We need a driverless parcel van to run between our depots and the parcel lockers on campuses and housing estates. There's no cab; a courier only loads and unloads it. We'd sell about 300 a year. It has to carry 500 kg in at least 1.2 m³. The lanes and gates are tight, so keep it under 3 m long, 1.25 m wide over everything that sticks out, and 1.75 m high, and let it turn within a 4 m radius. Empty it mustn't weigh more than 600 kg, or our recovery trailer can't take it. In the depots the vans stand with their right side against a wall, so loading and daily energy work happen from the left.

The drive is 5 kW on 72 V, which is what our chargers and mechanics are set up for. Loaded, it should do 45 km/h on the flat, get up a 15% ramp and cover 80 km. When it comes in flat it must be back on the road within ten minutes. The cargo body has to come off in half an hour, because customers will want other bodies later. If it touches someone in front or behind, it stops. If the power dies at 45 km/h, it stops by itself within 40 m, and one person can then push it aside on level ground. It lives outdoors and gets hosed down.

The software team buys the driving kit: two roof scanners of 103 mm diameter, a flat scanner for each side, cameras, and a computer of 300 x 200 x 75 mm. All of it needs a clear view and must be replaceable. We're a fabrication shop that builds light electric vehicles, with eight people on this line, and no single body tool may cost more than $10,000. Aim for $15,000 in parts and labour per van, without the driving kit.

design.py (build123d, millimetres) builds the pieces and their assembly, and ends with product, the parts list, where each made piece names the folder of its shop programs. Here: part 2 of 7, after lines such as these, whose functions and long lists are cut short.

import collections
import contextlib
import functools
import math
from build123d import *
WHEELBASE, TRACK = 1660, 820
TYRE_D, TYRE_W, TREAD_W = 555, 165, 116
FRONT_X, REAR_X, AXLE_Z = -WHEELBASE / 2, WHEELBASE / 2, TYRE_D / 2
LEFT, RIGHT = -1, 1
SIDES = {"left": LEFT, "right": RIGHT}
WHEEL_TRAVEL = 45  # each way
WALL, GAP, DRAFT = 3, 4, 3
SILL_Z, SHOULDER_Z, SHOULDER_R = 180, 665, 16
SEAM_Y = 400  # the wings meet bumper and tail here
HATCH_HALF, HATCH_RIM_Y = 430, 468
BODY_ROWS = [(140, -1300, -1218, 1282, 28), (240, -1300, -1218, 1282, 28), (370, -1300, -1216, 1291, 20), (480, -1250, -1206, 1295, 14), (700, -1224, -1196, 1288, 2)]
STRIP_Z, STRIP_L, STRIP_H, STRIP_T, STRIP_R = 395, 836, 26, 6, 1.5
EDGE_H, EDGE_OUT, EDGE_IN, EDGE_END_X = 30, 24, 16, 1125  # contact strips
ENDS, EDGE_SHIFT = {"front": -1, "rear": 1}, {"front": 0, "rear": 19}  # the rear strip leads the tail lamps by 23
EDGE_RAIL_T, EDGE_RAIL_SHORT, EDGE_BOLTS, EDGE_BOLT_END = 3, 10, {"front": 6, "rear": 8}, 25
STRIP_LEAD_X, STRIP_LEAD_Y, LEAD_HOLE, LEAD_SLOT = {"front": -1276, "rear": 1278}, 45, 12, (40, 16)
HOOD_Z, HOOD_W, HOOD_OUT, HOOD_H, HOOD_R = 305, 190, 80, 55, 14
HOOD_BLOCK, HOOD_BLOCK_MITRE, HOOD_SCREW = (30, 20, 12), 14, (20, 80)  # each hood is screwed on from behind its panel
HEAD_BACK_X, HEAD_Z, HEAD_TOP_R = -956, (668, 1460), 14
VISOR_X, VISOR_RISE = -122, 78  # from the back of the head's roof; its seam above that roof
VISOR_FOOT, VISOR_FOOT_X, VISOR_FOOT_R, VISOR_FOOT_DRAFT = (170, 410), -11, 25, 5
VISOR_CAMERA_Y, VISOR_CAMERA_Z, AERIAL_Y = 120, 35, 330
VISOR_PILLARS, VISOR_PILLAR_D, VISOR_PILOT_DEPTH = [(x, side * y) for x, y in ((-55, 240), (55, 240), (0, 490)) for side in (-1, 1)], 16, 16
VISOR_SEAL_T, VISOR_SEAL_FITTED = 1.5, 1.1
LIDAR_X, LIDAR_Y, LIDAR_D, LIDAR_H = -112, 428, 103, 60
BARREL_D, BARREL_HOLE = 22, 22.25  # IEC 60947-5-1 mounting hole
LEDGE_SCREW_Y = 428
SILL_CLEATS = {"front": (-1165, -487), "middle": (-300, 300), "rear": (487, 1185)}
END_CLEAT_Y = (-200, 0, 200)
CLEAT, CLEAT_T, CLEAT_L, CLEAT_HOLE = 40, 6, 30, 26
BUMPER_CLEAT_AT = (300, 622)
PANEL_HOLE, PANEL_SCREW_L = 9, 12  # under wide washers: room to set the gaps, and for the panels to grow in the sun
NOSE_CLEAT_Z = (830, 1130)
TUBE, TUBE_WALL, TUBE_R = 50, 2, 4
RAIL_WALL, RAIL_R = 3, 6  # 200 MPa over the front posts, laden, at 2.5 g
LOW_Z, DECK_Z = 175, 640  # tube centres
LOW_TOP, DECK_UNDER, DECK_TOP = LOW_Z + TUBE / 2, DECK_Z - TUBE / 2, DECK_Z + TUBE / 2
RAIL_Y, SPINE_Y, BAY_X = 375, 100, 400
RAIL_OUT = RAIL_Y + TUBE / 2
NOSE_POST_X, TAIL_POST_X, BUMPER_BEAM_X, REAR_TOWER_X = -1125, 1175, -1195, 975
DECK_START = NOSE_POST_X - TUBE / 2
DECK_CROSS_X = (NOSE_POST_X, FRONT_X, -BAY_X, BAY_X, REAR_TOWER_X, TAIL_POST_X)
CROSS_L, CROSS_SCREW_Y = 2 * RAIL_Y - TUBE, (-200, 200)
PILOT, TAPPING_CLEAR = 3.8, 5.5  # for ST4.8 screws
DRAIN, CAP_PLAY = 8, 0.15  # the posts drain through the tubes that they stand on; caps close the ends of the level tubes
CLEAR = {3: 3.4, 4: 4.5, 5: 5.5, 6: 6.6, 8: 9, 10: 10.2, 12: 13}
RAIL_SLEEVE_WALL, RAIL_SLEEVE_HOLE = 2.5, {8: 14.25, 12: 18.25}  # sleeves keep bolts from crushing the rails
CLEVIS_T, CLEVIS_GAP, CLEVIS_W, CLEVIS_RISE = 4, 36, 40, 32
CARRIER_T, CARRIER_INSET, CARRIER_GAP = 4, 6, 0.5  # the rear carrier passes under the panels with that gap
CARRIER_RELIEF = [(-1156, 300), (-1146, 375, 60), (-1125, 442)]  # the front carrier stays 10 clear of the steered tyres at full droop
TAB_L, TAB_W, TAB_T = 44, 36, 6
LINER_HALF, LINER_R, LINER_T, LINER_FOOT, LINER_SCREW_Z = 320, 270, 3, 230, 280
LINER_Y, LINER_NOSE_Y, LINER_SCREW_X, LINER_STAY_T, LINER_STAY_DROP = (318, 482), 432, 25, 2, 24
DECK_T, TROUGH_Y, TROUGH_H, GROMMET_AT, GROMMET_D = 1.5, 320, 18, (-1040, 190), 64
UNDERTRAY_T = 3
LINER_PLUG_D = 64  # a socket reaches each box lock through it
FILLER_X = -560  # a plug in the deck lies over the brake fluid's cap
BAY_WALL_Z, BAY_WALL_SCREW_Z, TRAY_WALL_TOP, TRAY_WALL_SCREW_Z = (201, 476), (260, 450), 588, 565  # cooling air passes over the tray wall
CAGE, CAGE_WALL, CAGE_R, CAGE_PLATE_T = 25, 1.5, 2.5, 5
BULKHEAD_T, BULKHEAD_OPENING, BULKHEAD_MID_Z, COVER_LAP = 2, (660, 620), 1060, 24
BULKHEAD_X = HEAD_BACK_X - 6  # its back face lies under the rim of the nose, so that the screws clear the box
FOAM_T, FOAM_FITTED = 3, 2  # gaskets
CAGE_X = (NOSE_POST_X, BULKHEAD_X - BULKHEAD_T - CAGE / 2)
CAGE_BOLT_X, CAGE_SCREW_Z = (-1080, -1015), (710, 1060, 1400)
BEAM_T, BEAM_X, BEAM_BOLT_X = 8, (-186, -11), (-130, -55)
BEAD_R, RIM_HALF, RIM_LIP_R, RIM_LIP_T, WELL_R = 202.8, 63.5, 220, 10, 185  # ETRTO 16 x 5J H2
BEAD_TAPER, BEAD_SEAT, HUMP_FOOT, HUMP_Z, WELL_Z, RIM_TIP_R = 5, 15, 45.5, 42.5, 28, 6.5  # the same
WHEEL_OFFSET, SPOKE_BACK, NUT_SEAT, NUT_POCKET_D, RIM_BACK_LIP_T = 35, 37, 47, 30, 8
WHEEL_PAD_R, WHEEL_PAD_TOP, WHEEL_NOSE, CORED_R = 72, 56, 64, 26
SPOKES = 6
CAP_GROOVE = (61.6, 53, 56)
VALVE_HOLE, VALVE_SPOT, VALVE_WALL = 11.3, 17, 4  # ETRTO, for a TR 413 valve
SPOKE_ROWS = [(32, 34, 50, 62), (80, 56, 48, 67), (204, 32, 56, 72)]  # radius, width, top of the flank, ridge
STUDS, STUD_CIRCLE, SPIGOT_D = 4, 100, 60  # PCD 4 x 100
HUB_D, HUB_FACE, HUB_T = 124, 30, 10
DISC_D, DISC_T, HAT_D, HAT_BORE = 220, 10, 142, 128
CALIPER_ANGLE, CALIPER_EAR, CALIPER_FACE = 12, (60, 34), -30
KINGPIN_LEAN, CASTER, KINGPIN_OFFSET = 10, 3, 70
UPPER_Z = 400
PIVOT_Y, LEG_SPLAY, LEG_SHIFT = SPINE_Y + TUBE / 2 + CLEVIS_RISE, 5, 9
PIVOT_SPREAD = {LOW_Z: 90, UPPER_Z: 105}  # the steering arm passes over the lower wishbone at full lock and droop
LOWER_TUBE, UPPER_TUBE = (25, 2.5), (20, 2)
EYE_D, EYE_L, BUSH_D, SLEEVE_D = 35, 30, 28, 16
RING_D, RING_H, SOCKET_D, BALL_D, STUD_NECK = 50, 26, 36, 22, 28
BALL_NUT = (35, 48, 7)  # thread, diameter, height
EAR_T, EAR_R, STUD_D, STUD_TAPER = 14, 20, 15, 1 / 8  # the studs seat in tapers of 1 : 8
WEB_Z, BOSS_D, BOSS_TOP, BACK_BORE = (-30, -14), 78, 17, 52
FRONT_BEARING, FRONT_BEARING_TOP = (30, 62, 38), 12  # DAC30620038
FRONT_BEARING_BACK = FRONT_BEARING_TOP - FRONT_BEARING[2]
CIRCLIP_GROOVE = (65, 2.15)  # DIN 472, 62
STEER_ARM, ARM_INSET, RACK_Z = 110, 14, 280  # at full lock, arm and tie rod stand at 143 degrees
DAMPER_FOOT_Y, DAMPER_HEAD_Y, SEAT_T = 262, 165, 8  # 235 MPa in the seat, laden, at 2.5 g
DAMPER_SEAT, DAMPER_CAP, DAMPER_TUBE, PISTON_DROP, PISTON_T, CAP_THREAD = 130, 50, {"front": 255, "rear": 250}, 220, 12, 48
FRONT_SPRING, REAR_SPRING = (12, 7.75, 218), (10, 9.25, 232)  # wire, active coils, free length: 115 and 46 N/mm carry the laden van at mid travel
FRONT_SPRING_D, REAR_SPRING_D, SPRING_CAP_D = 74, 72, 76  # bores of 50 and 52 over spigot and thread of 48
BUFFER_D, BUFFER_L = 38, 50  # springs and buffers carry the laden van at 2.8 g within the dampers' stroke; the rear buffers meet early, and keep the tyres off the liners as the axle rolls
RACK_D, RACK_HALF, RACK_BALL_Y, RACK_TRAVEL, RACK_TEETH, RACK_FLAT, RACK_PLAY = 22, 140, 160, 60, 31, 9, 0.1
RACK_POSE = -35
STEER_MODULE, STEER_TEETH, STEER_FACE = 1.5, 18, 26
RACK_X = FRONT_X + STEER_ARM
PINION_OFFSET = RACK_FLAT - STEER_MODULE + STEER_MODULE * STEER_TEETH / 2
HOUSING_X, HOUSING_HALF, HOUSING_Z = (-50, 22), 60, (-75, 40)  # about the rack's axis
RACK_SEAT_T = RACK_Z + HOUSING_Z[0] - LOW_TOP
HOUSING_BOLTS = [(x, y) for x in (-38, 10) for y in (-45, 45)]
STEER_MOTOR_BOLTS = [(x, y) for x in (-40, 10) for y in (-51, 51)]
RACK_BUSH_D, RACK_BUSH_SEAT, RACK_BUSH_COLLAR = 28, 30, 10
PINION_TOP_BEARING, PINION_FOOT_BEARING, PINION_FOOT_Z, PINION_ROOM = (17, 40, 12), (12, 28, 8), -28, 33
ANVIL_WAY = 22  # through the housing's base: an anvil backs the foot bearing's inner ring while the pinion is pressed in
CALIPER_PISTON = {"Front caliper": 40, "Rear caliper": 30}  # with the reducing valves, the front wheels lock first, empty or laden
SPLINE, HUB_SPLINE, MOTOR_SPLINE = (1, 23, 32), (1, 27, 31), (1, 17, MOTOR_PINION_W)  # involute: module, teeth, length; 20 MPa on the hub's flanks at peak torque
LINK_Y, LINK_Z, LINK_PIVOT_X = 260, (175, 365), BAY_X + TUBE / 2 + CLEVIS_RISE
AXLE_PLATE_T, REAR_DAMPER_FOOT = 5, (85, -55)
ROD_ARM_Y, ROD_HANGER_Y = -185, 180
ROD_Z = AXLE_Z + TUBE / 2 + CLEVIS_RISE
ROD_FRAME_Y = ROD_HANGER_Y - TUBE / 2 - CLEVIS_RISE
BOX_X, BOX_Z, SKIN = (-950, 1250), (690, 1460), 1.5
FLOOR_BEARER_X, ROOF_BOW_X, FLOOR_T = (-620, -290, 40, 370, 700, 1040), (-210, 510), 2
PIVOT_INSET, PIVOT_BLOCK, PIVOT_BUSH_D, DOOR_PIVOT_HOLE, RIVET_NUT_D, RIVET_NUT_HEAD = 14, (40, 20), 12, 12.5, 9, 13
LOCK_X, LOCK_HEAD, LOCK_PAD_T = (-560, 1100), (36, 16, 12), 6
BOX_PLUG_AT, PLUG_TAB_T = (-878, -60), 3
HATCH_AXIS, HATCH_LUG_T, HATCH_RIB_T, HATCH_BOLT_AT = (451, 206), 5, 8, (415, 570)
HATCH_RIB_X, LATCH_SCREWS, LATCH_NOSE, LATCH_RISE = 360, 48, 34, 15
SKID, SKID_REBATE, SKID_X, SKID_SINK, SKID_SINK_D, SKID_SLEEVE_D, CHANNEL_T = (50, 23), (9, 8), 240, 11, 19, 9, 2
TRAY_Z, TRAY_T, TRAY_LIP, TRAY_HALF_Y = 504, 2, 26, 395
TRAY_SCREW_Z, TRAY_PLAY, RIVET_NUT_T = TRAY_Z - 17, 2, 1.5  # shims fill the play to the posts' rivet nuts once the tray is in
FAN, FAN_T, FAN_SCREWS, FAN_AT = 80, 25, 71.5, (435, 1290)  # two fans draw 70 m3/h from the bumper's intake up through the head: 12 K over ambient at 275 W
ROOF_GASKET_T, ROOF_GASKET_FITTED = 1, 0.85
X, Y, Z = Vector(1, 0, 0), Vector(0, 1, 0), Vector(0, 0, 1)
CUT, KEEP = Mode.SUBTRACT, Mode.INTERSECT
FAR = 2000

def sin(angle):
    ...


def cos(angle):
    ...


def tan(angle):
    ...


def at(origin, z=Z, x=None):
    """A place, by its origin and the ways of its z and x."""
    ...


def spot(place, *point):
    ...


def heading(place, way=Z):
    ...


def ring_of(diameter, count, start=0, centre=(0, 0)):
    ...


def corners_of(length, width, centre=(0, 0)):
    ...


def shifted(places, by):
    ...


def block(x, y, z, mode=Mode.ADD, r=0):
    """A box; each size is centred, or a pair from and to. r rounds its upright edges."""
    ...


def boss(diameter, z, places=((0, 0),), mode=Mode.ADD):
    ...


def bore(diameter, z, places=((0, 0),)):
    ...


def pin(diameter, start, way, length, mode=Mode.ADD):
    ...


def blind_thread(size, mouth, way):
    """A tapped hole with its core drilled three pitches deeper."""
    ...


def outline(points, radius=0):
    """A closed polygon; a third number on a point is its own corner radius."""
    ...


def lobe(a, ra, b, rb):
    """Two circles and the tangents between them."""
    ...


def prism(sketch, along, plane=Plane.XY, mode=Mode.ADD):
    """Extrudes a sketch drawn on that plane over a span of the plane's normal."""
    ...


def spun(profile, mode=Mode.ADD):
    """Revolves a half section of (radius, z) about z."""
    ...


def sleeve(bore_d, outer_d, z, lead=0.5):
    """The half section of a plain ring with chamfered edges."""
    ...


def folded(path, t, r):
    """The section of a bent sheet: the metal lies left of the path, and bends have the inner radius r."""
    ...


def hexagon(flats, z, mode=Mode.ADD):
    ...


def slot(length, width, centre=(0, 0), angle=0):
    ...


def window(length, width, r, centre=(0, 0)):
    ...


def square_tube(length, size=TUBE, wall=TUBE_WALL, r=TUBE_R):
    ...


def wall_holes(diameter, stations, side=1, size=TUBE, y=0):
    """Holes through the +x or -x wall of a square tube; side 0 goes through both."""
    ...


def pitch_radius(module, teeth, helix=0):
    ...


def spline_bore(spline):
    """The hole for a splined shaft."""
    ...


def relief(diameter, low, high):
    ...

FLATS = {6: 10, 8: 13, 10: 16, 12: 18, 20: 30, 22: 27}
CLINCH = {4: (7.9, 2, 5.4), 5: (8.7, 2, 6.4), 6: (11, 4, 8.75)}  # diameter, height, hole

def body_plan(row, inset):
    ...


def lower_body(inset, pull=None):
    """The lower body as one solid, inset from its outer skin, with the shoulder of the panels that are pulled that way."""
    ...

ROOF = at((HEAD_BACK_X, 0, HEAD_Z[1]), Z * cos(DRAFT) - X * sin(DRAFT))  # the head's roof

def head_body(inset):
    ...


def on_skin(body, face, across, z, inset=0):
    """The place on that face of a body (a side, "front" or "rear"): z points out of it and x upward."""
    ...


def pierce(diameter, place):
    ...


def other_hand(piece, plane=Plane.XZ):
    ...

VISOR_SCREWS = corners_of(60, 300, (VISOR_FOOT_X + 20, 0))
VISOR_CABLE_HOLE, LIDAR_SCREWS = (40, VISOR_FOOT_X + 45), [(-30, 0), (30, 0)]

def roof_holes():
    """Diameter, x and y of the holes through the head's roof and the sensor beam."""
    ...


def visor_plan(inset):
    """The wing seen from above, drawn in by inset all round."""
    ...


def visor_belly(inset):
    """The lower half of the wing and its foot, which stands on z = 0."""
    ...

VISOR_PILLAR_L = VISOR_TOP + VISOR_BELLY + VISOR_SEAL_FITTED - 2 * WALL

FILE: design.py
def make_visor_pillar():
    """It is bonded into the top and screwed to the base."""
    r, pilot = VISOR_PILLAR_D / 2, PILOT / 2
    return turned([(0, VISOR_PILOT_DEPTH), (pilot, VISOR_PILOT_DEPTH - pilot / tan(59)), (pilot, 0), (r, 0), (r, VISOR_PILLAR_L), (0, VISOR_PILLAR_L)])


def make_visor_seal():
    return plate(visor_plan(0.1) - visor_plan(WALL + 0.1), VISOR_SEAL_T)


def make_visor_base():
    with BuildPart() as shell:
        add(visor_belly(0))
        split(bisect_by=Plane.XY.offset(VISOR_RISE), keep=Keep.BOTTOM)
        add(visor_belly(WALL), mode=CUT)
        bore(CLEAR[6], 4 * WALL, VISOR_SCREWS)
        bore(TAPPING_CLEAR, FAR, VISOR_PILLARS)
        bore(VISOR_CABLE_HOLE[0], 4 * WALL, [(VISOR_CABLE_HOLE[1], 0)])
        for side in SIDES.values():
            pierce(BARREL_HOLE, on_skin(visor_belly, "front", side * VISOR_CAMERA_Y, VISOR_CAMERA_Z))
    return shell.part


HOOD_BOW = (HOOD_W**2 / 4 + HOOD_OUT**2) / 2 / HOOD_OUT


def hood_body(inset):
    """The blister over a side lidar: x points up from its open lower edge, z out of the panel."""
    with BuildPart() as hood:
        pin(2 * (HOOD_BOW - inset), (-20, 0, HOOD_OUT - HOOD_BOW), X, 2 * HOOD_H)
        split(bisect_by=Plane(origin=(HOOD_H, 0, 0), z_dir=(cos(2 * DRAFT), 0, sin(2 * DRAFT))).offset(-inset), keep=Keep.BOTTOM)
        fillet(hood.faces().sort_by(Axis.X)[-1].edges(), HOOD_R - inset)
    return hood.part


def make_lidar_hood():
    with BuildPart() as hood:
        add(hood_body(0))
        block((0, FAR), FAR, (0, FAR), KEEP)
        add(hood_body(WALL), mode=CUT)
    return hood.part


HOOD_BLOCK_TOE = math.sqrt((HOOD_BOW - WALL) ** 2 - (HOOD_BOW - HOOD_OUT) ** 2) - HOOD_SCREW[1]


def make_hood_block():
    """Its slanted end is bonded to the hood's flank; the origin lies in its screw hole."""
    (width, length, t), toe = HOOD_BLOCK, HOOD_BLOCK_TOE
    with BuildPart() as piece:
        prism(outline([(toe - length, 0), (toe, 0), (toe - t * tan(HOOD_BLOCK_MITRE), t), (toe - length, t)]), width, Plane.YZ)
        bore(PILOT, FAR)
    return piece.part


def make_rubbing_strip():
    with BuildPart() as strip:
        prism(window(STRIP_H, STRIP_T, STRIP_R), STRIP_L)
    return strip.part


def edge_plan(end, inset):
    return Pos(EDGE_SHIFT[end], 0) * body_plan(BODY_ROWS[0], inset)


@functools.cache
def edge_rail_path(end):
    """The middle line of the rail that backs a contact strip."""
    beyond = Plane(origin=X * ENDS[end] * (EDGE_END_X + EDGE_RAIL_SHORT), z_dir=X * ENDS[end])
    rim = edge_plan(end, EDGE_IN + EDGE_RAIL_T / 2).face().split(beyond).edges()
    return Wire([Pos(0, 0, -EDGE_H / 2) * edge for edge in rim if abs(edge.center().X - beyond.origin.X) > 1])


@functools.cache
def edge_bolts(end):
    """Their places on the strip's back; z points inward."""
    path, count, places = edge_rail_path(end), EDGE_BOLTS[end], []
    for k in range(count):
        share = (EDGE_BOLT_END + k * (path.length - 2 * EDGE_BOLT_END) / (count - 1)) / path.length
        point, across = path @ share, Z.cross(path % share)
        places.append(at(point, across * -math.copysign(1, across.dot(point)), Z) * Pos(0, 0, -EDGE_RAIL_T / 2))
    return places


def contact_strip(end):
    bolts = edge_bolts(end)
    with BuildPart() as strip:
        prism(edge_plan(end, -EDGE_OUT), (-EDGE_H, 0))
        fillet(strip.edges().filter_by(Plane.XY), EDGE_H / 3)
        prism(edge_plan(end, EDGE_IN), FAR, mode=CUT)
        block((ENDS[end] * EDGE_END_X, ENDS[end] * FAR), FAR, FAR, KEEP)
        for place in bolts:
            pin(6, spot(place, 0, 0, 1), -heading(place), 12, CUT)
        draw_sockets(f"{end.title()} contact strip")
    return strip.part


def make_front_contact_strip():
    return contact_strip("front")


def make_rear_contact_strip():
    return contact_strip("rear")


def edge_rail(end):
    """Flat bar on edge under the carrier: the strip is bolted to it and squeezed against it."""
    path, bolts = edge_rail_path(end), edge_bolts(end)
    with BuildPart() as rail:
        with BuildSketch(Plane(origin=path @ 0, x_dir=Z, z_dir=path % 0)):
            Rectangle(EDGE_H, EDGE_RAIL_T)
        sweep(path=path)
        for place in bolts:
            pierce(CLEAR[6], place)
        pin(LEAD_HOLE, (0, STRIP_LEAD_Y, -EDGE_H / 2), X * ENDS[end], FAR, CUT)
    return rail.part


def make_front_edge_rail():
    return edge_rail("front")


def make_rear_edge_rail():
    return edge_rail("rear")


# ---------------------------------------------------------------- wheels
def bead_seat_r(z):
    return BEAD_R - min(RIM_HALF - z, BEAD_SEAT) * tan(BEAD_TAPER)


def rim_section(stock=0):
    """Half section of the rim, with a tapered seat and a safety hump for each bead. Inside, it narrows from both sides toward the backs of the spokes."""
    outer, inner, low = RIM_HALF + RIM_LIP_T, RIM_HALF + RIM_BACK_LIP_T, bead_seat_r(HUMP_FOOT)
    seat = [(BEAD_R + stock, RIM_HALF), (BEAD_R + stock, HUMP_FOOT)] if stock else [(BEAD_R, RIM_HALF), (low, RIM_HALF - BEAD_SEAT)]
    side = [(RIM_LIP_R, RIM_HALF, RIM_TIP_R), *seat, (low, HUMP_FOOT), (BEAD_R + 0.4, HUMP_Z - 1, 3)]
    return [(RIM_LIP_R, -inner, 1.2), (BEAD_R - 5, -inner, 12), (BEAD_R - 7, -48, 20), (WELL_R - 8, -2, 20), (WELL_R - 9.5, SPOKE_BACK),
            (BEAD_R - 9, 46, 6), (BEAD_R - 4, outer - 6, 6), (BEAD_R + 7, outer, 4), (RIM_LIP_R, outer, 3), *side,
            (WELL_R, WELL_Z, 5), (WELL_R, 0, 20), *[(r, -z, *own) for r, z, *own in side[::-1]]]


def wheel_casting(stock=0):
    with BuildPart() as wheel:
        sections = [Plane.YZ.offset(r) * outline([(-w / 2, SPOKE_BACK), (w / 2, SPOKE_BACK), (w / 2 - 2, flank), (0, ridge), (2 - w / 2, flank)]) for r, w, flank, ridge in SPOKE_ROWS]
        spoke = loft(sections, ruled=True, mode=Mode.PRIVATE)
        with PolarLocations(0, SPOKES):
            add(spoke)
        spun([(WELL_R, SPOKE_BACK), (BEAD_R - 3, 48), (BEAD_R - 1, RIM_HALF + 2), (RIM_LIP_R, RIM_HALF + 2), (RIM_LIP_R, SPOKE_BACK)], CUT)  # they end within the rim
        spun(rim_section(stock))
        spun([(CORED_R, WHEEL_OFFSET - stock), (WHEEL_PAD_R - 1, WHEEL_OFFSET - stock), (WHEEL_PAD_R, SPOKE_BACK), (WHEEL_PAD_R - 3, WHEEL_PAD_TOP - 4, 3), (40, WHEEL_PAD_TOP),
              (37, WHEEL_NOSE), (CORED_R + 1.5, WHEEL_NOSE), (CORED_R - 0.2, SPOKE_BACK)])
    return wheel.part


VALVE_SEAT = Rot(0, 0, 180 / SPOKES) * at((WELL_R, 0, WELL_Z), (WELL_Z + 1 - HUMP_Z, 0, BEAD_R + 0.4 - WELL_R), X) * Pos(10, 0)  # on the outer flank of the well
VALVE_SHOULDER = VALVE_WALL + (VALVE_SPOT - VALVE_HOLE) / 2 / tan(59)


def make_wheel():
    recess = turned([(0, VALVE_SHOULDER - VALVE_SPOT / 2 / tan(59)), (VALVE_SPOT / 2, VALVE_SHOULDER), (VALVE_SPOT / 2, 20), (0, 20)])
    with BuildPart() as wheel:
        add(wheel_casting())
        bore(SPIGOT_D, FAR)
        bore(CLEAR[12], FAR, ring_of(STUD_CIRCLE, STUDS, 45))
        bore(NUT_POCKET_D, (NUT_SEAT, FAR), ring_of(STUD_CIRCLE, STUDS, 45))
        bore(CAP_GROOVE[0], CAP_GROOVE[1:])
        pin(VALVE_HOLE, spot(VALVE_SEAT, 0, 0, -1), heading(VALVE_SEAT), 12, CUT)
        add(VALVE_SEAT * recess, mode=CUT)
    return wheel.part


def make_tyre_valve():
    return turned([(0, -3), (7.3, -3), (7.3, 0), (6.3, 0), (6.3, VALVE_WALL + 0.4), (7.5, VALVE_WALL + 1.2), (4, 22), (4.6, 22), (4.6, 33), (0, 33)])


def make_wheel_nut():
    with BuildPart() as nut:
        spun([(0, 0), (13, 0), (13, 2), (9, 4.5), (0, 4.5)])
        hexagon(FLATS[12], (0, 15))
        bore(12, FAR)
    return nut.part


def make_tyre():
    r, half = TYRE_D / 2, TYRE_W / 2
    outside = [(bead_seat_r(RIM_HALF - 13), RIM_HALF - 13), (BEAD_R, RIM_HALF), (RIM_LIP_R + 1, RIM_HALF), (RIM_LIP_R + 2, half - 6), (r - 34, half + 1, 40), (r, half - 7, 20)]
    for z in (38, 13):  # tread grooves
        outside += [(r, z + 3), (r - 6, z + 2), (r - 6, z - 2), (r, z - 3)]
    inside = [(RIM_LIP_R + 6, RIM_HALF - 10), (r - 38, half - 7), (r - 13, half - 16)]
    other = lambda points: [(p[0], -p[1], *p[2:]) for p in points]
    with BuildPart() as tyre:
        spun(outside + other(outside)[::-1] + other(inside) + inside[::-1])
    return tyre.part


def make_hub_cap():
    skirt, barb = SPIGOT_D / 2 - 0.1, CAP_GROOVE[2] - WHEEL_NOSE
    with BuildPart() as cap:
        spun([(0, 3), (20, 2.5), (33, 1), (33, 0), (skirt, 0), (skirt, barb), (skirt + 0.6, barb - 0.4), (skirt - 0.9, -12), (28, -12), (28, 0), (0, 1)])
        with Locations((0, 0, -7)):
            with PolarLocations(skirt, 8):
                Box(10, 8, 13, mode=CUT)  # it leaves eight fingers
    return cap.part


# ---------------------------------------------------------------- frame; tubes run along z
def make_deck_rail():
    with BuildPart() as rail:
        square_tube(TAIL_POST_X + TUBE / 2 - DECK_START, TUBE, RAIL_WALL, RAIL_R)
        wall_holes(RAIL_SLEEVE_HOLE[8], [x - DECK_START for x in CAGE_BOLT_X], 0)
        wall_holes(RAIL_SLEEVE_HOLE[12], [x - DECK_START for x in LOCK_X], 0)
        wall_holes(RIVET_NUT_D, [axle + k * LINER_SCREW_X - DECK_START for axle in (FRONT_X, REAR_X) for k in (-1, 1)], -1)
    return rail.part


def rail_sleeve(size):
    with BuildPart() as tube:
        boss(CLEAR[size] + 2 * RAIL_SLEEVE_WALL, (0, TUBE))
        bore(CLEAR[size], FAR)
    return tube.part


def make_cage_sleeve():
    return rail_sleeve(8)


def make_lock_sleeve():
    return rail_sleeve(12)


def make_cross_member():
    with BuildPart() as member:
        square_tube(CROSS_L)
        wall_holes(PILOT, [CROSS_L / 2 + y for y in CROSS_SCREW_Y])
    return member.part


def make_sill():
    with BuildPart() as sill:
        square_tube(2 * BAY_X + TUBE)
        wall_holes(DRAIN, [TUBE / 2, 2 * BAY_X + TUBE / 2], 0)
    return sill.part


def tube_cap(wall, r):
    size = TUBE - 2 * (wall + CAP_PLAY)
    return plate(window(size, size, r - wall), TUBE_WALL)


def make_tube_cap():
    return tube_cap(TUBE_WALL, TUBE_R)


def make_rail_cap():
    return tube_cap(RAIL_WALL, RAIL_R)


def make_post():
    with BuildPart() as post:
        square_tube(DECK_UNDER - LOW_TOP)
        wall_holes(PILOT, [z - LOW_TOP for z in (*BAY_WALL_SCREW_Z, TRAY_WALL_SCREW_Z)])
        wall_holes(RIVET_NUT_D, [TRAY_SCREW_Z - LOW_TOP])
    return post.part


def make_latch_post():
    with BuildPart() as post:
        add(make_post())
        for k in (-1, 1):
            pin(PILOT, (0, 0, HATCH_BOLT_AT[1] + k * LATCH_SCREWS / 2 - LOW_TOP), Y, TUBE, CUT)
    return post.part


def make_front_latch_post():
    return other_hand(make_latch_post())


def make_nose_post():
    with BuildPart() as post:
        square_tube(DECK_UNDER - LOW_TOP)
    return post.part


def make_middle_post():
    with BuildPart() as post:
        square_tube(DECK_UNDER - LOW_TOP)
        wall_holes(PILOT, [TRAY_WALL_SCREW_Z - LOW_TOP])
    return post.part


def make_tail_post():
    with BuildPart() as post:
        square_tube(DECK_Z - LOW_Z)
        wall_holes(PILOT, [LINER_SCREW_Z - LOW_TOP + TUBE])
    return post.part


def make_lower_spine():
    with BuildPart() as spine:
        square_tube(-BAY_X - BUMPER_BEAM_X - TUBE)
        wall_holes(DRAIN, [NOSE_POST_X - BUMPER_BEAM_X - TUBE / 2], 0)
    return spine.part


def make_upper_spine():
    length = -BAY_X - NOSE_POST_X - TUBE
    with BuildPart() as spine:
        square_tube(length)
        wall_holes(PILOT, [length / 2], -1)
    return spine.part


def make_rod_hanger():
    with BuildPart() as hanger:
        square_tube(round(DECK_UNDER - ROD_Z + 30))
    return hanger.part


def make_clevis():
    """Its back lies on z = 0, its bolt runs along y."""
    half, top = CLEVIS_GAP / 2 + CLEVIS_T, CLEVIS_RISE + CLEVIS_W / 2
    with BuildPart() as clevis:
        prism(folded([(-half, top + 1), (-half, 0), (half, 0), (half, top + 1)], CLEVIS_T, CLEVIS_T), 2 * CLEVIS_W, Plane.YZ)
        prism(slot(2 * top, CLEVIS_W, angle=90), FAR, Plane.XZ, KEEP)
        pin(CLEAR[10], (0, -half, CLEVIS_RISE), Y, 2 * half, CUT)
    return clevis.part


def plate(sketch, t, *holes):
    """A flat piece on z = 0; each group of holes is a diameter and its places."""
    with BuildPart() as flat:
        prism(sketch, (0, t))
        for diameter, places in holes:
            bore(diameter, FAR, places)
    return flat.part


def make_panel_tab():
    root = SEAM_Y - LEDGE_SCREW_Y + (WALL + TAB_T) * tan(DRAFT)
    return plate(outline([(root, -TAB_W / 2), (root + TAB_L, -TAB_W / 2, 6), (root + TAB_L, TAB_W / 2, 6), (root, TAB_W / 2)]), TAB_T, (6, [(0, 0)]))


def cleat_place(face, across):
    """A cleat stands on its carrier with its back on the skin; x points inward."""
    skin = on_skin(lower_body, face, across, SILL_Z, WALL)
    return at(skin.position, Z, -heading(skin))


def cleat_hole(face, across):
    return tuple(spot(cleat_place(face, across), CLEAT_HOLE, 0, 0))[:2]


def make_cleat():
    with BuildPart() as cleat:
        prism(outline([(0, 0), (CLEAT, 0), (CLEAT, CLEAT_T), (CLEAT_T, CLEAT_T), (CLEAT_T, CLEAT), (0, CLEAT)]), CLEAT_L, Plane.XZ)
        bore(6, FAR, [(CLEAT_HOLE, 0)])
    return cleat.part


def bumper_cleat(side):
    """The place of a cleat behind the bumper's upper edge."""
    skin = on_skin(lower_body, "front", side * BUMPER_CLEAT_AT[0], BUMPER_CLEAT_AT[1], WALL)
    return at(skin.position, heading(skin, X), -heading(skin))


def make_bumper_tab():
    """Drawn for the left; turned over, it serves on the right."""
    place, half = bumper_cleat(LEFT), TAB_W / 2
    root = lambda y: ((DECK_START + 0.6 - spot(place, 0, y, 0).X) / heading(place, X).X, y)  # on the cross member's corner
    return plate(outline([(10, -half, 6), root(-half), root(half), (10, half, 6)]), CARRIER_T, (PANEL_HOLE, [(CLEAT_HOLE, 0)]))


def lead_slot(end):
    return STRIP_LEAD_X[end] - ENDS[end] * (LEAD_SLOT[0] / 2 + 6), STRIP_LEAD_Y


def carrier(face, beam_x, beam_l, wing_x):
    end = ENDS[face]
    with BuildPart() as flat:
        prism(edge_plan(face, CARRIER_INSET), (0, CARRIER_T))
        block((end * EDGE_END_X, end * FAR), FAR, FAR, KEEP)
        block((0, beam_x + end * TUBE / 2), beam_l, FAR, CUT)
        bore(PANEL_HOLE, FAR, [*[cleat_hole(face, y) for y in END_CLEAT_Y], *[cleat_hole(side, wing_x) for side in SIDES.values()]])
        prism(slot(*LEAD_SLOT, lead_slot(face)), FAR, mode=CUT)
    return flat.part


def make_front_carrier():
    with BuildPart() as flat:
        add(carrier("front", BUMPER_BEAM_X, CROSS_L, SILL_CLEATS["front"][0]))
        for side in SIDES.values():
            prism(outline([(x, side * y, *r) for x, y, *r in (*CARRIER_RELIEF, (FRONT_X, CARRIER_RELIEF[0][1]))]), FAR, mode=CUT)
    return flat.part


def make_rear_carrier():
    return carrier("rear", TAIL_POST_X, 2 * RAIL_OUT, SILL_CLEATS["rear"][1])


def make_outrigger():
    x, y = cleat_hole(RIGHT, SILL_CLEATS["rear"][0])
    root, beside_hatch = BAY_X + TUBE / 2, HATCH_HALF + 10
    sketch = outline([(root, 300), (440, 300, 4), (445, 330, 10), (512, RAIL_OUT, 20), (512, 486, 3), (468, 472, 3), (beside_hatch, 450, 6), (beside_hatch, RAIL_OUT, 4), (root, RAIL_OUT)])
    return plate(sketch, CARRIER_T, (PANEL_HOLE, [(x, y)]))


def make_sill_tab():
    y = cleat_hole(RIGHT, 0)[1]
    return plate(outline([(-TAB_W / 2, RAIL_OUT), (TAB_W / 2, RAIL_OUT), (TAB_W / 2, y + 22, 6), (-TAB_W / 2, y + 22, 6)]), CARRIER_T, (PANEL_HOLE, [(0, y)]))


def make_liner_stay():
    reach = REAR_X - LINER_HALF - BAY_X - TUBE / 2
    with BuildPart() as stay:
        prism(folded([(0, -LINER_STAY_DROP), (reach, -LINER_STAY_DROP), (reach, 14)], LINER_STAY_T, LINER_STAY_T), 30, Plane.XZ)
        pin(PILOT, (reach, 0, 0), -X, LINER_STAY_T, CUT)
    return stay.part


def liner_plug(k):
    """Its place on the inside of a left liner, under a box lock; z points to the wheel."""
    flat = LINER_HALF - LINER_T - LINER_R
    angle = math.degrees(math.acos((LOCK_X[1] - REAR_X - flat) / LINER_R))
    out = Vector(k * cos(angle), 0, sin(angle))
    return at(Vector(k * flat, -RAIL_Y, DECK_UNDER - LINER_T - LINER_R) + out * LINER_R, -out)


def wheel_liner(*plugs):
    with BuildPart() as liner:
        prism(folded([(LINER_HALF, LINER_FOOT), (LINER_HALF, DECK_UNDER), (-LINER_HALF, DECK_UNDER), (-LINER_HALF, LINER_FOOT)], LINER_T, LINER_R), LINER_Y, Plane.XZ)
        bore(RIVET_NUT_HEAD + 0.5, FAR, [(k * LINER_SCREW_X, -RAIL_Y) for k in (-1, 1)])
        pin(TAPPING_CLEAR, (-LINER_HALF, -RAIL_Y, LINER_SCREW_Z), X, 2 * LINER_HALF, CUT)
        for k in plugs:
            pierce(LINER_PLUG_D, liner_plug(k))
    return liner.part


def make_rear_liner():
    return wheel_liner(-1, 1)


def make_liner_plug():
    r = LINER_PLUG_D / 2
    return turned([(0, 2.4), (r - 2, 2.4), (r - 2, -LINER_T - 3), (r + 0.5, -LINER_T - 3), (r + 2.5, -LINER_T), (r + 0.3, -LINER_T), (r + 0.3, 2.4), (r + 3, 2.4), (r + 3, 4.4, 1), (0, 4.4)])


def make_left_front_liner():
    with BuildPart() as liner:
        add(wheel_liner(1))
        block((-FAR, -40), (-FAR, -LINER_NOSE_Y), FAR, CUT, 10)
    return liner.part


def make_right_front_liner():
    return other_hand(make_left_front_liner())


DECK_SCREWS = [(x, y) for x in DECK_CROSS_X for y in CROSS_SCREW_Y]
UNDERTRAY_SCREWS = [(k * x, y) for k in (-1, 1) for x in (BAY_X, SKID_X) for y in CROSS_SCREW_Y]
GROMMETS = [(GROMMET_AT[0], side * GROMMET_AT[1]) for side in SIDES.values()]

def make_deck():
    with BuildPart() as deck:
        rim = TROUGH_Y + TROUGH_H
        prism(folded([(-rim, TROUGH_H), (-TROUGH_Y, 0), (TROUGH_Y, 0), (rim, TROUGH_H)], DECK_T, 2 * DECK_T), (BOX_X[0], TAIL_POST_X + TUBE / 2), Plane.YZ)
        block((DECK_START, BOX_X[0]), 2 * TROUGH_Y - 10, (0, DECK_T))
        bore(TAPPING_CLEAR, FAR, DECK_SCREWS)
        bore(GROMMET_D, FAR, [*GROMMETS, (FILLER_X, 0)])
        bore(BARREL_HOLE, FAR, [BOX_PLUG_AT])
    return deck.part


def grommet(r, t, lip):
    return turned([(r - 2, -lip, 1), (r + lip, -lip, 1), (r + lip, 0), (r, 0), (r, t), (r + 3, t), (r + 3, t + 3, 1), (r - 2, t + 3, 2)])


def make_grommet():
    return grommet(GROMMET_D / 2, DECK_T, 3)


def make_deck_plug():
    rim = make_grommet()
    with BuildPart() as plug:
        add(rim)
        boss(GROMMET_D - 2, (0, DECK_T))
    return plug.part


def make_lead_grommet():
    return grommet(LEAD_HOLE / 2, FLOOR_T, 1.2)


def make_undertray():
    return plate(window(2 * BAY_X + TUBE, 2 * RAIL_OUT, 20), UNDERTRAY_T, (TAPPING_CLEAR, UNDERTRAY_SCREWS), (10, corners_of(640, 600)), (2 * DRAIN, corners_of(2 * BAY_X, 2 * RAIL_Y)))


BAY_WALL_SCREWS = [(side * RAIL_Y, z) for side in SIDES.values() for z in BAY_WALL_SCREW_Z]
TRAY_WALL_SCREWS = [(side * y, TRAY_WALL_SCREW_Z) for side in SIDES.values() for y in (SPINE_Y, RAIL_Y)]


def make_bay_wall():
    low, high = BAY_WALL_Z
    return plate(window(2 * TRAY_HALF_Y, high - low, 5, (0, (low + high) / 2)), LINER_T, (TAPPING_CLEAR, BAY_WALL_SCREWS))


def make_tray_wall():
    notches = [window(width, 2 * rise, 12, (y, TRAY_Z)) for y, width, rise in ((30, 90, 55), (-170, 40, 35))]  # for the front harness and the feeds
    return plate(window(2 * TRAY_HALF_Y, TRAY_WALL_TOP - TRAY_Z, 5, (0, (TRAY_Z + TRAY_WALL_TOP) / 2)) - notches, LINER_T, (TAPPING_CLEAR, TRAY_WALL_SCREWS))


# ---------------------------------------------------------------- head cage
CAGE_FOOT_TOP, CAGE_CAP_Z = DECK_TOP + CAGE_PLATE_T, -WALL - BEAM_T - CAGE_PLATE_T
NOSE_CLEAT_HOLE, NOSE_CLEAT_T, VISOR_PLATE_T = 26, 3, 2


def cage_height(x):
    return HEAD_Z[1] + (x - HEAD_BACK_X) * tan(DRAFT) + CAGE_CAP_Z / cos(DRAFT) - CAGE_FOOT_TOP


def cage_post(x, face):
    with BuildPart() as post:
        square_tube(FAR / 2, CAGE, CAGE_WALL, CAGE_R)
        split(bisect_by=Plane(origin=Z * cage_height(x), z_dir=heading(ROOF)), keep=Keep.BOTTOM)
        wall_holes(PILOT, [z - CAGE_FOOT_TOP for z in CAGE_SCREW_Z], face, CAGE)
    return post.part


def make_front_cage_post():
    return cage_post(CAGE_X[0], -1)


def make_rear_cage_post():
    return cage_post(CAGE_X[1], 1)


def make_cage_foot():
    length = HEAD_BACK_X - DECK_START
    return plate(window(length, 44, 4, (DECK_START + length / 2, 0)), CAGE_PLATE_T, (CLEAR[8], [(x, 0) for x in CAGE_BOLT_X]), (6, [(x, 0) for x in CAGE_X]))


def make_cage_cap():
    return plate(window(BEAM_X[1] - BEAM_X[0] + 2, 44, 4, (sum(BEAM_X) / 2, 0)), CAGE_PLATE_T, (CLEAR[6], [(x, 0) for x in BEAM_BOLT_X]))


def make_sensor_beam():
    front, back = BEAM_X
    right = [(front, 400), (front + 42, 464), (back, 464)]
    sketch = outline([*right, *[(x, -y) for x, y in right[::-1]]], 10) - [window(120, 150, 20, ((front + back) / 2, side * 260)) for side in SIDES.values()]
    return plate(sketch, BEAM_T, *[(d, [(x, y)]) for d, x, y in roof_holes()], (6, [(x, side * RAIL_Y) for x in BEAM_BOLT_X for side in SIDES.values()]))


def make_visor_plate():
    return plate(window(100, 340, 10, (VISOR_FOOT_X + 24, 0)), VISOR_PLATE_T, (CLINCH[6][2], VISOR_SCREWS), (VISOR_CABLE_HOLE[0], [(VISOR_CABLE_HOLE[1], 0)]))


def make_visor_gasket():
    return plate(window(100, 340, 10, (VISOR_FOOT_X + 24, 0)) - window(70, 260, 10, (VISOR_CABLE_HOLE[1] - 15, 0)), ROOF_GASKET_T, (CLEAR[6], VISOR_SCREWS))


def make_lidar_gasket():
    return plate(slot(LIDAR_D - 15, 60), ROOF_GASKET_T, (BARREL_HOLE, [(0, 0)]), (CLEAR[6], LIDAR_SCREWS))


def nose_cleat_y():
    return on_skin(head_body, RIGHT, BULKHEAD_X - BULKHEAD_T, NOSE_CLEAT_Z[0], WALL).position.Y


def make_nose_cleat():
    """One leg lies on the bulkhead along x, the other on the drafted side of the nose."""
    with BuildPart() as cleat:
        prism(folded([(CLEAT * sin(DRAFT), CLEAT * cos(DRAFT)), (0, 0), (CLEAT, 0)], NOSE_CLEAT_T, NOSE_CLEAT_T), 60, Plane.XZ)
        bore(CLINCH[6][2], 8, [(NOSE_CLEAT_HOLE, 0)])
    return cleat.part


CAGE_SCREWS = [(side * RAIL_Y, z) for side in SIDES.values() for z in CAGE_SCREW_Z]
COVER_SCREWS = [(i * (BULKHEAD_OPENING[0] + COVER_LAP) / 2, BULKHEAD_MID_Z + j * (BULKHEAD_OPENING[1] + COVER_LAP) / 2) for i in (-1, 0, 1) for j in (-1, 0, 1) if i or j]


def nose_screws():
    return [(side * (nose_cleat_y() - NOSE_CLEAT_HOLE), z) for side in SIDES.values() for z in NOSE_CLEAT_Z]


def make_bulkhead():
    low, high = CAGE_FOOT_TOP + 1, HEAD_Z[1] - WALL - 1
    sketch = window(2 * math.floor(nose_cleat_y() - 1), high - low, HEAD_TOP_R, (0, (low + high) / 2)) - window(*BULKHEAD_OPENING, 30, (0, BULKHEAD_MID_Z))
    fans = [(side * FAN_AT[0], FAN_AT[1]) for side in SIDES.values()]
    outlets = [slot(round(2 * math.sqrt((FAN / 2 - 3) ** 2 - rise**2)), 6, (y, z + rise)) for y, z in fans for rise in range(-27, 28, 9)]
    return plate(sketch - outlets, BULKHEAD_T, (TAPPING_CLEAR, CAGE_SCREWS), (PILOT, COVER_SCREWS), (CLEAR[6], nose_screws()), *[(CLEAR[4], shifted(FAN_HOLES, fan)) for fan in fans])


def cover_outline():
    return window(*[size + 2 * COVER_LAP for size in BULKHEAD_OPENING], 12, (0, BULKHEAD_MID_Z))


def make_service_cover():
    return plate(cover_outline(), SKIN, (TAPPING_CLEAR, COVER_SCREWS))


def make_cover_gasket():
    return plate(cover_outline() - window(*BULKHEAD_OPENING, 30, (0, BULKHEAD_MID_Z)), FOAM_T, (5, COVER_SCREWS))


# ---------------------------------------------------------------- wheel ends; z runs outward from the tyre's middle
HUB_BACK, SPIGOT_TOP = HUB_FACE - HUB_T, 44
HUB_FLANGE = [(HUB_D / 2 - 1, HUB_BACK), (HUB_D / 2, HUB_BACK + 1), (HUB_D / 2, HUB_FACE - 1), (HUB_D / 2 - 1, HUB_FACE), (SPIGOT_D / 2 - 0.05, HUB_FACE),
              (SPIGOT_D / 2 - 0.05, SPIGOT_TOP - 1), (SPIGOT_D / 2 - 1, SPIGOT_TOP), (24, SPIGOT_TOP), (24, HUB_FACE)]
STUB_SHOULDER = FRONT_BEARING_BACK + 0.5
STUB_END, STUB_RELIEF, HUB_THREAD = STUB_SHOULDER - 18.5, (17.6, STUB_SHOULDER - 3, STUB_SHOULDER), (20, 1.5)
FRONT_HUB = [(0, STUB_END), (9, STUB_END), (10, STUB_END + 1), (10, STUB_SHOULDER), (14.5, STUB_SHOULDER), (15.005, STUB_SHOULDER + 0.5), (15.005, FRONT_BEARING_TOP),
             (20, FRONT_BEARING_TOP), (20, HUB_BACK), *HUB_FLANGE[:7], (0, SPIGOT_TOP)]
HUB_PILOT_TOP, HUB_SPLINE_R = -2, 12.25
REAR_HUB = [(15, CALIPER_FACE + 1), (16, CALIPER_FACE), (20, CALIPER_FACE), (20, -18), (25, -13), (25, HUB_BACK), *HUB_FLANGE, (HUB_SPLINE_R, HUB_FACE), (HUB_SPLINE_R, HUB_PILOT_TOP), (15, HUB_PILOT_TOP)]
STUD_KNURL = 12.5


def make_front_hub():
    with BuildPart() as hub:
        spun(FRONT_HUB)
        relief(*STUB_RELIEF)
        bore(STUD_KNURL, FAR, ring_of(STUD_CIRCLE, STUDS, 45))
    return hub.part


def make_rear_hub():
    with BuildPart() as hub:
        spun(REAR_HUB)
        prism(spline_bore(HUB_SPLINE), FAR, mode=CUT)
        bore(STUD_KNURL, FAR, ring_of(STUD_CIRCLE, STUDS, 45))
    return hub.part


def make_wheel_stud():
    with BuildPart() as stud:
        spun([(0, -3), (9, -3), (9, 0), (STUD_KNURL / 2 + 0.03, 0), (STUD_KNURL / 2 + 0.03, 8), (6, 9), (6, 42), (5, 43), (0, 43)])
    return stud.part


def disc_section(stock=0):
    ring, hat = DISC_T / 2 + stock, HUB_FACE - stock
    return [(SPIGOT_D / 2, hat), (HAT_BORE / 2 - 1.5 * stock, hat), (HAT_BORE / 2 - stock, -ring), (DISC_D / 2 + stock, -ring), (DISC_D / 2 + 0.8 * stock, ring),
            (HAT_D / 2 + 1.3 * stock, ring), (HAT_D / 2 + 0.8 * stock, WHEEL_OFFSET + stock), (SPIGOT_D / 2, WHEEL_OFFSET + stock)]


def make_brake_disc():
    with BuildPart() as disc:
        spun(disc_section())
        bore(CLEAR[12], FAR, ring_of(STUD_CIRCLE, STUDS, 45))
    return disc.part


CALIPER_EARS = [(CALIPER_EAR[0], k * CALIPER_EAR[1]) for k in (-1, 1)]
CALIPER_LUGS = [(x * cos(CALIPER_ANGLE) - y * sin(CALIPER_ANGLE), x * sin(CALIPER_ANGLE) + y * cos(CALIPER_ANGLE)) for x, y in CALIPER_EARS]


def caliper(name):
    with BuildPart() as body:
        prism(outline([(74, -36), (112, -42), (128, -22), (128, 22), (112, 42), (74, 36)], 8), (CALIPER_FACE, 27))
        fillet(body.faces().sort_by(Axis.Z)[-1].edges(), 6)
        bore(DISC_D + 4, DISC_T + 0.4)
        boss(CALIPER_PISTON[name] + 10, (-56, CALIPER_FACE), [(96, 0)])
        for ear in CALIPER_EARS:
            prism(lobe((96, 0), 24, ear, 11), (CALIPER_FACE - 12, CALIPER_FACE))
        bore(CLEAR[10], FAR, CALIPER_EARS)
        if name == "Rear caliper":
            prism(lobe((100, 0), 20, (140, 0), 16), (-72, -52))  # parking motor
            prism(outline(ring_of(6 / cos(30), 6, centre=(120, 0))), (-72, -62), mode=CUT)  # a hex key winds it back by hand
            boss(30, (-52, -31), [(140, 0)])
        draw_sockets(name)
    return body.part


def make_front_caliper():
    return caliper("Front caliper")


def make_rear_caliper():
    return caliper("Rear caliper")


# ---------------------------------------------------------------- front axle
def kingpin(z, side):
    rise = z - AXLE_Z
    return Vector(FRONT_X + rise * tan(CASTER), side * (TRACK / 2 - KINGPIN_OFFSET - rise * tan(KINGPIN_LEAN)), z)


def tie_ball(side):
    return Vector(RACK_X, kingpin(RACK_Z, side).Y - side * ARM_INSET, RACK_Z)


def wheel_middle(x, side):
    return at((x, side * TRACK / 2, AXLE_Z), Y * side, X)


TIE_ROD_L = tie_ball(RIGHT).Y - RACK_BALL_Y
LOWER_BALL, UPPER_BALL, TIE_BALL = [spot(wheel_middle(FRONT_X, LEFT).inverse(), *p) for p in (kingpin(LOW_Z, LEFT), kingpin(UPPER_Z, LEFT), tie_ball(LEFT))]


def about(point, axis, angle):
    return Pos(point) * Location((0, 0, 0), tuple(axis), angle) * Pos(-point)


def solve(miss, a=0, b=1):
    """The angle at which miss is nought."""
    off = miss(a)
    while abs(now := miss(b)) > 1e-7:
        a, b, off = b, b - now * (b - a) / (now - off), now
    return b


def arm_swing(z, side, lift):
    return about(Vector(FRONT_X, side * PIVOT_Y, z), X * side, lift)


def corner_pose(side, lift, rack=RACK_POSE):
    """How the upper arm and the knuckle are moved when the lower arm is lifted so far and the rack stands so far off its middle."""
    foot, top = kingpin(LOW_Z, side), kingpin(UPPER_Z, side)
    low = spot(arm_swing(LOW_Z, side, lift), *foot)
    axis = lambda swing: spot(arm_swing(UPPER_Z, side, swing), *top) - low
    swing = solve(lambda angle: axis(angle).length - (top - foot).length)
    lean = lambda way: math.degrees(math.atan2(way.Z, way.Y))
    knuckle = lambda angle: Pos(low - foot) * about(foot, X, lean(axis(swing)) - lean(top - foot)) * about(foot, top - foot, angle)
    steer = solve(lambda angle: (spot(knuckle(angle), *tie_ball(side)) - Vector(RACK_X, rack + side * RACK_BALL_Y, RACK_Z)).length - TIE_ROD_L)
    return arm_swing(UPPER_Z, side, swing), knuckle(steer)


def arm_lift(side, rack=RACK_POSE):
    """The angle of the lower arm at which the steered tyre stands on the road."""
    def tread(lift):
        middle = corner_pose(side, lift, rack)[1] * wheel_middle(FRONT_X, side)
        return middle.position.Z - TYRE_D / 2 - TREAD_W / 2 * abs(heading(middle).Z)
    return solve(tread)


def knuckle_casting():
    """The left one: x to the rear, y up."""
    low, top, arm = LOWER_BALL.Y + STUD_NECK, UPPER_BALL.Y - STUD_NECK, TIE_BALL.Y - STUD_NECK
    face, tip = WEB_Z[1], TIE_BALL.X + 16
    with BuildPart() as knuckle:
        prism(outline([(-30, low), (34, low, 20), (90, arm - EAR_T, 20), (tip + 5, arm - EAR_T), (tip + 5, arm), (86, arm, 20), (31, low + EAR_T, 20), (-30, low + EAR_T)]), FAR)
        prism(outline([(-22, face), (30, face), (tip, TIE_BALL.Z + 10, 10), (tip, TIE_BALL.Z - 16, 14), (tip - 26, TIE_BALL.Z - 16, 20), (45, LOWER_BALL.Z - EAR_R, 40), (-22, LOWER_BALL.Z - EAR_R, 14)]), FAR, Plane.XZ, KEEP)
        prism(outline([(-22, low), (30, low), (34, 0), (28, top), (-16, top), (-34, 0)]), WEB_Z)
        prism(outline([(-16, face), (28, face), (UPPER_BALL.X + 17, UPPER_BALL.Z - 17, 15), (UPPER_BALL.X - 17, UPPER_BALL.Z - 17, 15)]), (-top, EAR_T - top), Plane.XZ)
        prism(outline([(top - EAR_T, WEB_Z[0]), (top - EAR_T - 30, WEB_Z[0]), (top - EAR_T, WEB_Z[0] - 36)]), (1, 11), Plane.YZ)  # rib
        for lug in CALIPER_LUGS:
            prism(lobe((0, 0), 26, lug, 11), WEB_Z)
        boss(BOSS_D, (WEB_Z[0], BOSS_TOP))
        bore(BACK_BORE, FAR)
    return knuckle.part


STUD_SEATS = [(LOWER_BALL, Y), (UPPER_BALL, -Y), (TIE_BALL, -Y)]  # each ball, and the way of its stud


def stud_r(z):
    """The radius of a stud's taper, so far from its ball."""
    return (STUD_D - (z - STUD_NECK) * STUD_TAPER) / 2


def make_left_knuckle():
    with BuildPart() as knuckle:
        add(knuckle_casting())
        bore(FRONT_BEARING[1], (FRONT_BEARING_BACK, BOSS_TOP))
        bore(CIRCLIP_GROOVE[0], (FRONT_BEARING_TOP, FRONT_BEARING_TOP + CIRCLIP_GROOVE[1]))
        bore(10, WEB_Z, CALIPER_LUGS)
        for ball, way in STUD_SEATS:
            add(Solid.make_cone(stud_r(STUD_NECK), stud_r(STUD_NECK + EAR_T), EAR_T, Plane(origin=ball + way * STUD_NECK, z_dir=way)), mode=CUT)
    return knuckle.part


def make_right_knuckle():
    return other_hand(make_left_knuckle())


def make_circlip():
    with BuildPart() as clip:
        boss(CIRCLIP_GROOVE[0], (0, 2))
        bore(54, FAR)
        block((0, FAR), 12, FAR, CUT)
    return clip.part


def leg_geometry(z):
    """A wishbone leg's length from its eye, and its angle to the y axis."""
    reach, spread = kingpin(z, RIGHT).Y - PIVOT_Y, PIVOT_SPREAD[z] + LEG_SHIFT - LEG_SPLAY
    angle = math.degrees(math.atan2(spread, reach))
    return math.hypot(reach, spread), angle


def notched_tube(section, length, notches):
    with BuildPart() as tube:
        boss(section[0], (4, length - 4))
        bore(section[0] - 2 * section[1], FAR)
        for diameter, centre, way in notches:
            pin(diameter, centre - way * 50, way, 100, CUT)
    return tube.part


def leg_notches(z):
    length, angle = leg_geometry(z)
    across = Vector(cos(angle), 0, -sin(angle))
    return [(EYE_D, Vector(), across), (RING_D, Z * length - across * LEG_SPLAY, Y)]


def link_notches(length):
    return [(EYE_D, Vector(), Y), (EYE_D, Z * length, Y)]


LINK_L, ROD_L = REAR_X - LINK_PIVOT_X, ROD_FRAME_Y - ROD_ARM_Y


def make_lower_leg():
    return notched_tube(LOWER_TUBE, leg_geometry(LOW_Z)[0], leg_notches(LOW_Z))


def make_upper_leg():
    return notched_tube(UPPER_TUBE, leg_geometry(UPPER_Z)[0], leg_notches(UPPER_Z))


def make_trailing_link():
    return notched_tube(LOWER_TUBE, LINK_L, link_notches(LINK_L))


def make_lateral_rod():
    return notched_tube(LOWER_TUBE, ROD_L, link_notches(ROD_L))


def turned(profile):
    with BuildPart() as piece:
        spun(profile)
    return piece.part


EYE, BALL_RING = sleeve(BUSH_D, EYE_D, EYE_L), sleeve(SOCKET_D, RING_D, RING_H)


def make_eye():
    return turned(EYE)


def make_ball_ring():
    return turned(BALL_RING)


def make_bush_rubber():
    return turned(sleeve(SLEEVE_D, BUSH_D + 1.5, EYE_L + 4, 1.5))  # its eye squeezes it by a ninth


def make_bush_sleeve():
    return turned(sleeve(CLEAR[10], SLEEVE_D, CLEVIS_GAP, 0.3))


def make_damper_seat():
    wide = lambda y: PIVOT_SPREAD[LOW_Z] + LEG_SHIFT - (DAMPER_FOOT_Y + y - PIVOT_Y) * tan(leg_geometry(LOW_Z)[1]) + 3
    return plate(outline([(-wide(-28), -28), (wide(-28), -28), (wide(24), 24), (-wide(24), 24)], 3), SEAT_T)


def ball_pocket(mouth):
    add(Solid.make_sphere(BALL_D / 2 + 0.03), mode=CUT)
    spun([(0, 0), (6, 0), (6 + 0.6 * mouth, mouth), (0, mouth)], CUT)


def make_ball_joint_socket():
    with BuildPart() as socket:
        spun(shaft((BALL_NUT[0], -RING_H / 2 - BALL_NUT[2] - 1, 1 - RING_H / 2), (SOCKET_D - 0.04, 1 - RING_H / 2, RING_H / 2), (44, RING_H / 2, 16)))
        ball_pocket(16)
    return socket.part


def make_ball_stud():
    """It tilts 26 degrees in its socket."""
    wide, narrow = STUD_NECK - 2, STUD_NECK + EAR_T - 1
    with BuildPart() as stud:
        Sphere(BALL_D / 2)
        spun([(0, 0), (6, 0), (6, 12), (stud_r(wide), wide), (stud_r(narrow), narrow), (6, narrow), (6, 60), (5, 61), (0, 61)])
    return stud.part


def make_ball_joint_nut():
    size, diameter, height = BALL_NUT
    with BuildPart() as nut:
        spun(sleeve(size, diameter, (0, height)))
        with PolarLocations(diameter / 2, 4):
            Box(4, 5, FAR, mode=CUT)
    return nut.part


def front_damper_ends(side, lift=0):
    foot = Vector(FRONT_X, side * DAMPER_FOOT_Y, LOW_Z + LOWER_TUBE[0] / 2 + SEAT_T + CLEVIS_RISE)
    return spot(arm_swing(LOW_Z, side, lift), *foot), Vector(FRONT_X, side * DAMPER_HEAD_Y, DECK_UNDER - CLEVIS_RISE)


def rear_damper_ends(side, lift=0):
    swing = Vector(LINK_L * (cos(lift) - 1), 0, LINK_L * sin(lift))
    return Vector(REAR_X + REAR_DAMPER_FOOT[0], side * LINK_Y, AXLE_Z + REAR_DAMPER_FOOT[1]) + swing, Vector(REAR_TOWER_X, side * LINK_Y, DECK_UNDER - CLEVIS_RISE)


def damper_length(ends, lift=0):
    foot, head = ends(RIGHT, lift)
    return (head - foot).length


ARM_SWING = math.degrees(math.asin(WHEEL_TRAVEL / (kingpin(LOW_Z, RIGHT).Y - PIVOT_Y)))
LINK_SWING = math.degrees(math.asin(WHEEL_TRAVEL / LINK_L))


def damper_stroke(ends, swing, pose=0):
    return [damper_length(ends, lift) - damper_length(ends, pose) for lift in (swing, -swing)]


def spring_length(ends):
    return damper_length(ends) - DAMPER_SEAT - DAMPER_CAP


def damper_eye():
    pin(EYE_D, (0, -EYE_L / 2, 0), Y, EYE_L)
    pin(BUSH_D, (0, -EYE_L / 2, 0), Y, EYE_L, CUT)


def damper_tube(ends, swing, top):
    piston, (bump, droop) = damper_length(ends) - PISTON_DROP, damper_stroke(ends, swing)
    with BuildPart() as tube:
        spun([(0, 10), (12, 10), (12, 62), (20, 70), (20, DAMPER_SEAT - 14), (38, DAMPER_SEAT - 5), (38, DAMPER_SEAT), (24, DAMPER_SEAT), (24, DAMPER_SEAT + 8), (20, DAMPER_SEAT + 12), (20, top), (0, top)])
        damper_eye()
        bore(32, (piston + bump, piston + PISTON_T + droop))
        bore(14.1, (piston, top))
    return tube.part


def make_front_damper():
    return damper_tube(front_damper_ends, ARM_SWING, DAMPER_TUBE["front"])


def make_rear_damper():
    return damper_tube(rear_damper_ends, LINK_SWING, DAMPER_TUBE["rear"])


def make_damper_rod():
    with BuildPart() as rod:
        spun([(0, -PISTON_DROP), (15.95, -PISTON_DROP), (15.95, PISTON_T - PISTON_DROP), (7, PISTON_T - PISTON_DROP), (7, -DAMPER_CAP - 8), (CAP_THREAD / 2, -DAMPER_CAP - 8),
              (CAP_THREAD / 2, 14 - DAMPER_CAP), (12, 18 - DAMPER_CAP), (12, -10), (0, -10)])
        damper_eye()
    return rod.part


def make_bump_buffer():
    """It hangs under z = 0, tight on the damper's rod; its waists make it progressive."""
    r = BUFFER_D / 2
    return turned([(6.8, 0), *[(r - k * 0.6 - 3 * (k % 2), -BUFFER_L * k / 6) for k in range(7)], (6.8, -BUFFER_L)])


def make_spring_cap():
    with BuildPart() as cap:
        spun(sleeve(CAP_THREAD, SPRING_CAP_D, (0, 8)))
        bore(5, FAR, ring_of(SPRING_CAP_D, 6))
    return cap.part


def coil(spring, diameter, length):
    with BuildPart() as tube:
        boss(diameter, (0, length))
        bore(diameter - 2 * spring[0], FAR)
    return tube.part


def make_front_spring():
    return coil(FRONT_SPRING, FRONT_SPRING_D, spring_length(front_damper_ends))


def make_rear_spring():
    return coil(REAR_SPRING, REAR_SPRING_D, spring_length(rear_damper_ends))


# ---------------------------------------------------------------- steering gear and brake actuator
def housing_outline():
    return window(HOUSING_X[1] - HOUSING_X[0], 2 * HOUSING_HALF, 4, (sum(HOUSING_X) / 2, 0))


def make_rack_seat():
    return plate(window(HOUSING_X[1] - HOUSING_X[0] + 8, 2 * SPINE_Y + 20, 5, (sum(HOUSING_X) / 2, 0)), RACK_SEAT_T, (CLEAR[8], HOUSING_BOLTS))


# diameter and floor, from the top down
PINION_BORES = [(PINION_TOP_BEARING[1], HOUSING_Z[1] - PINION_TOP_BEARING[2]), (PINION_ROOM, PINION_FOOT_Z + PINION_FOOT_BEARING[2]), (PINION_FOOT_BEARING[1], PINION_FOOT_Z), (ANVIL_WAY, HOUSING_Z[0])]


def make_steering_housing():
    low, top = HOUSING_Z
    pinion = [(-PINION_OFFSET, 0)]
    with BuildPart() as housing:
        prism(housing_outline(), HOUSING_Z)
        pin(RACK_BUSH_D, (0, -HOUSING_HALF, 0), Y, 2 * HOUSING_HALF, CUT)
        for diameter, floor in PINION_BORES:
            bore(diameter, (floor, top), pinion)
        for x, y in HOUSING_BOLTS:
            blind_thread(8, (x, y, low), Z)
        for x, y in STEER_MOTOR_BOLTS:
            blind_thread(6, (x, y, top), -Z)
    return housing.part


def shaft(*steps):
    """The half section of a stepped shaft from its (diameter, from, to), with chamfered ends."""
    points = [(d / 2, z) for d, low, high in steps for z in (low, high)]
    (r0, z0), (r1, z1) = points[0], points[-1]
    return [(0, z0), (r0 - 1, z0), (r0, z0 + 1), *points[1:-1], (r1, z1 - 1), (r1 - 1, z1), (0, z1)]


def tip_diameter(module, teeth, helix=0):
    return 2 * (pitch_radius(module, teeth, helix) + module)


def steering_pinion_steps(blank):
    foot, neck = PINION_FOOT_Z + PINION_FOOT_BEARING[2], HOUSING_Z[1] - PINION_TOP_BEARING[2]
    return [(12.01, PINION_FOOT_Z, foot), (16, foot, -STEER_FACE / 2), (blank, -STEER_FACE / 2, STEER_FACE / 2), (22, STEER_FACE / 2, neck), (17.01, neck, HOUSING_Z[1]), (13.98, HOUSING_Z[1], 78)]
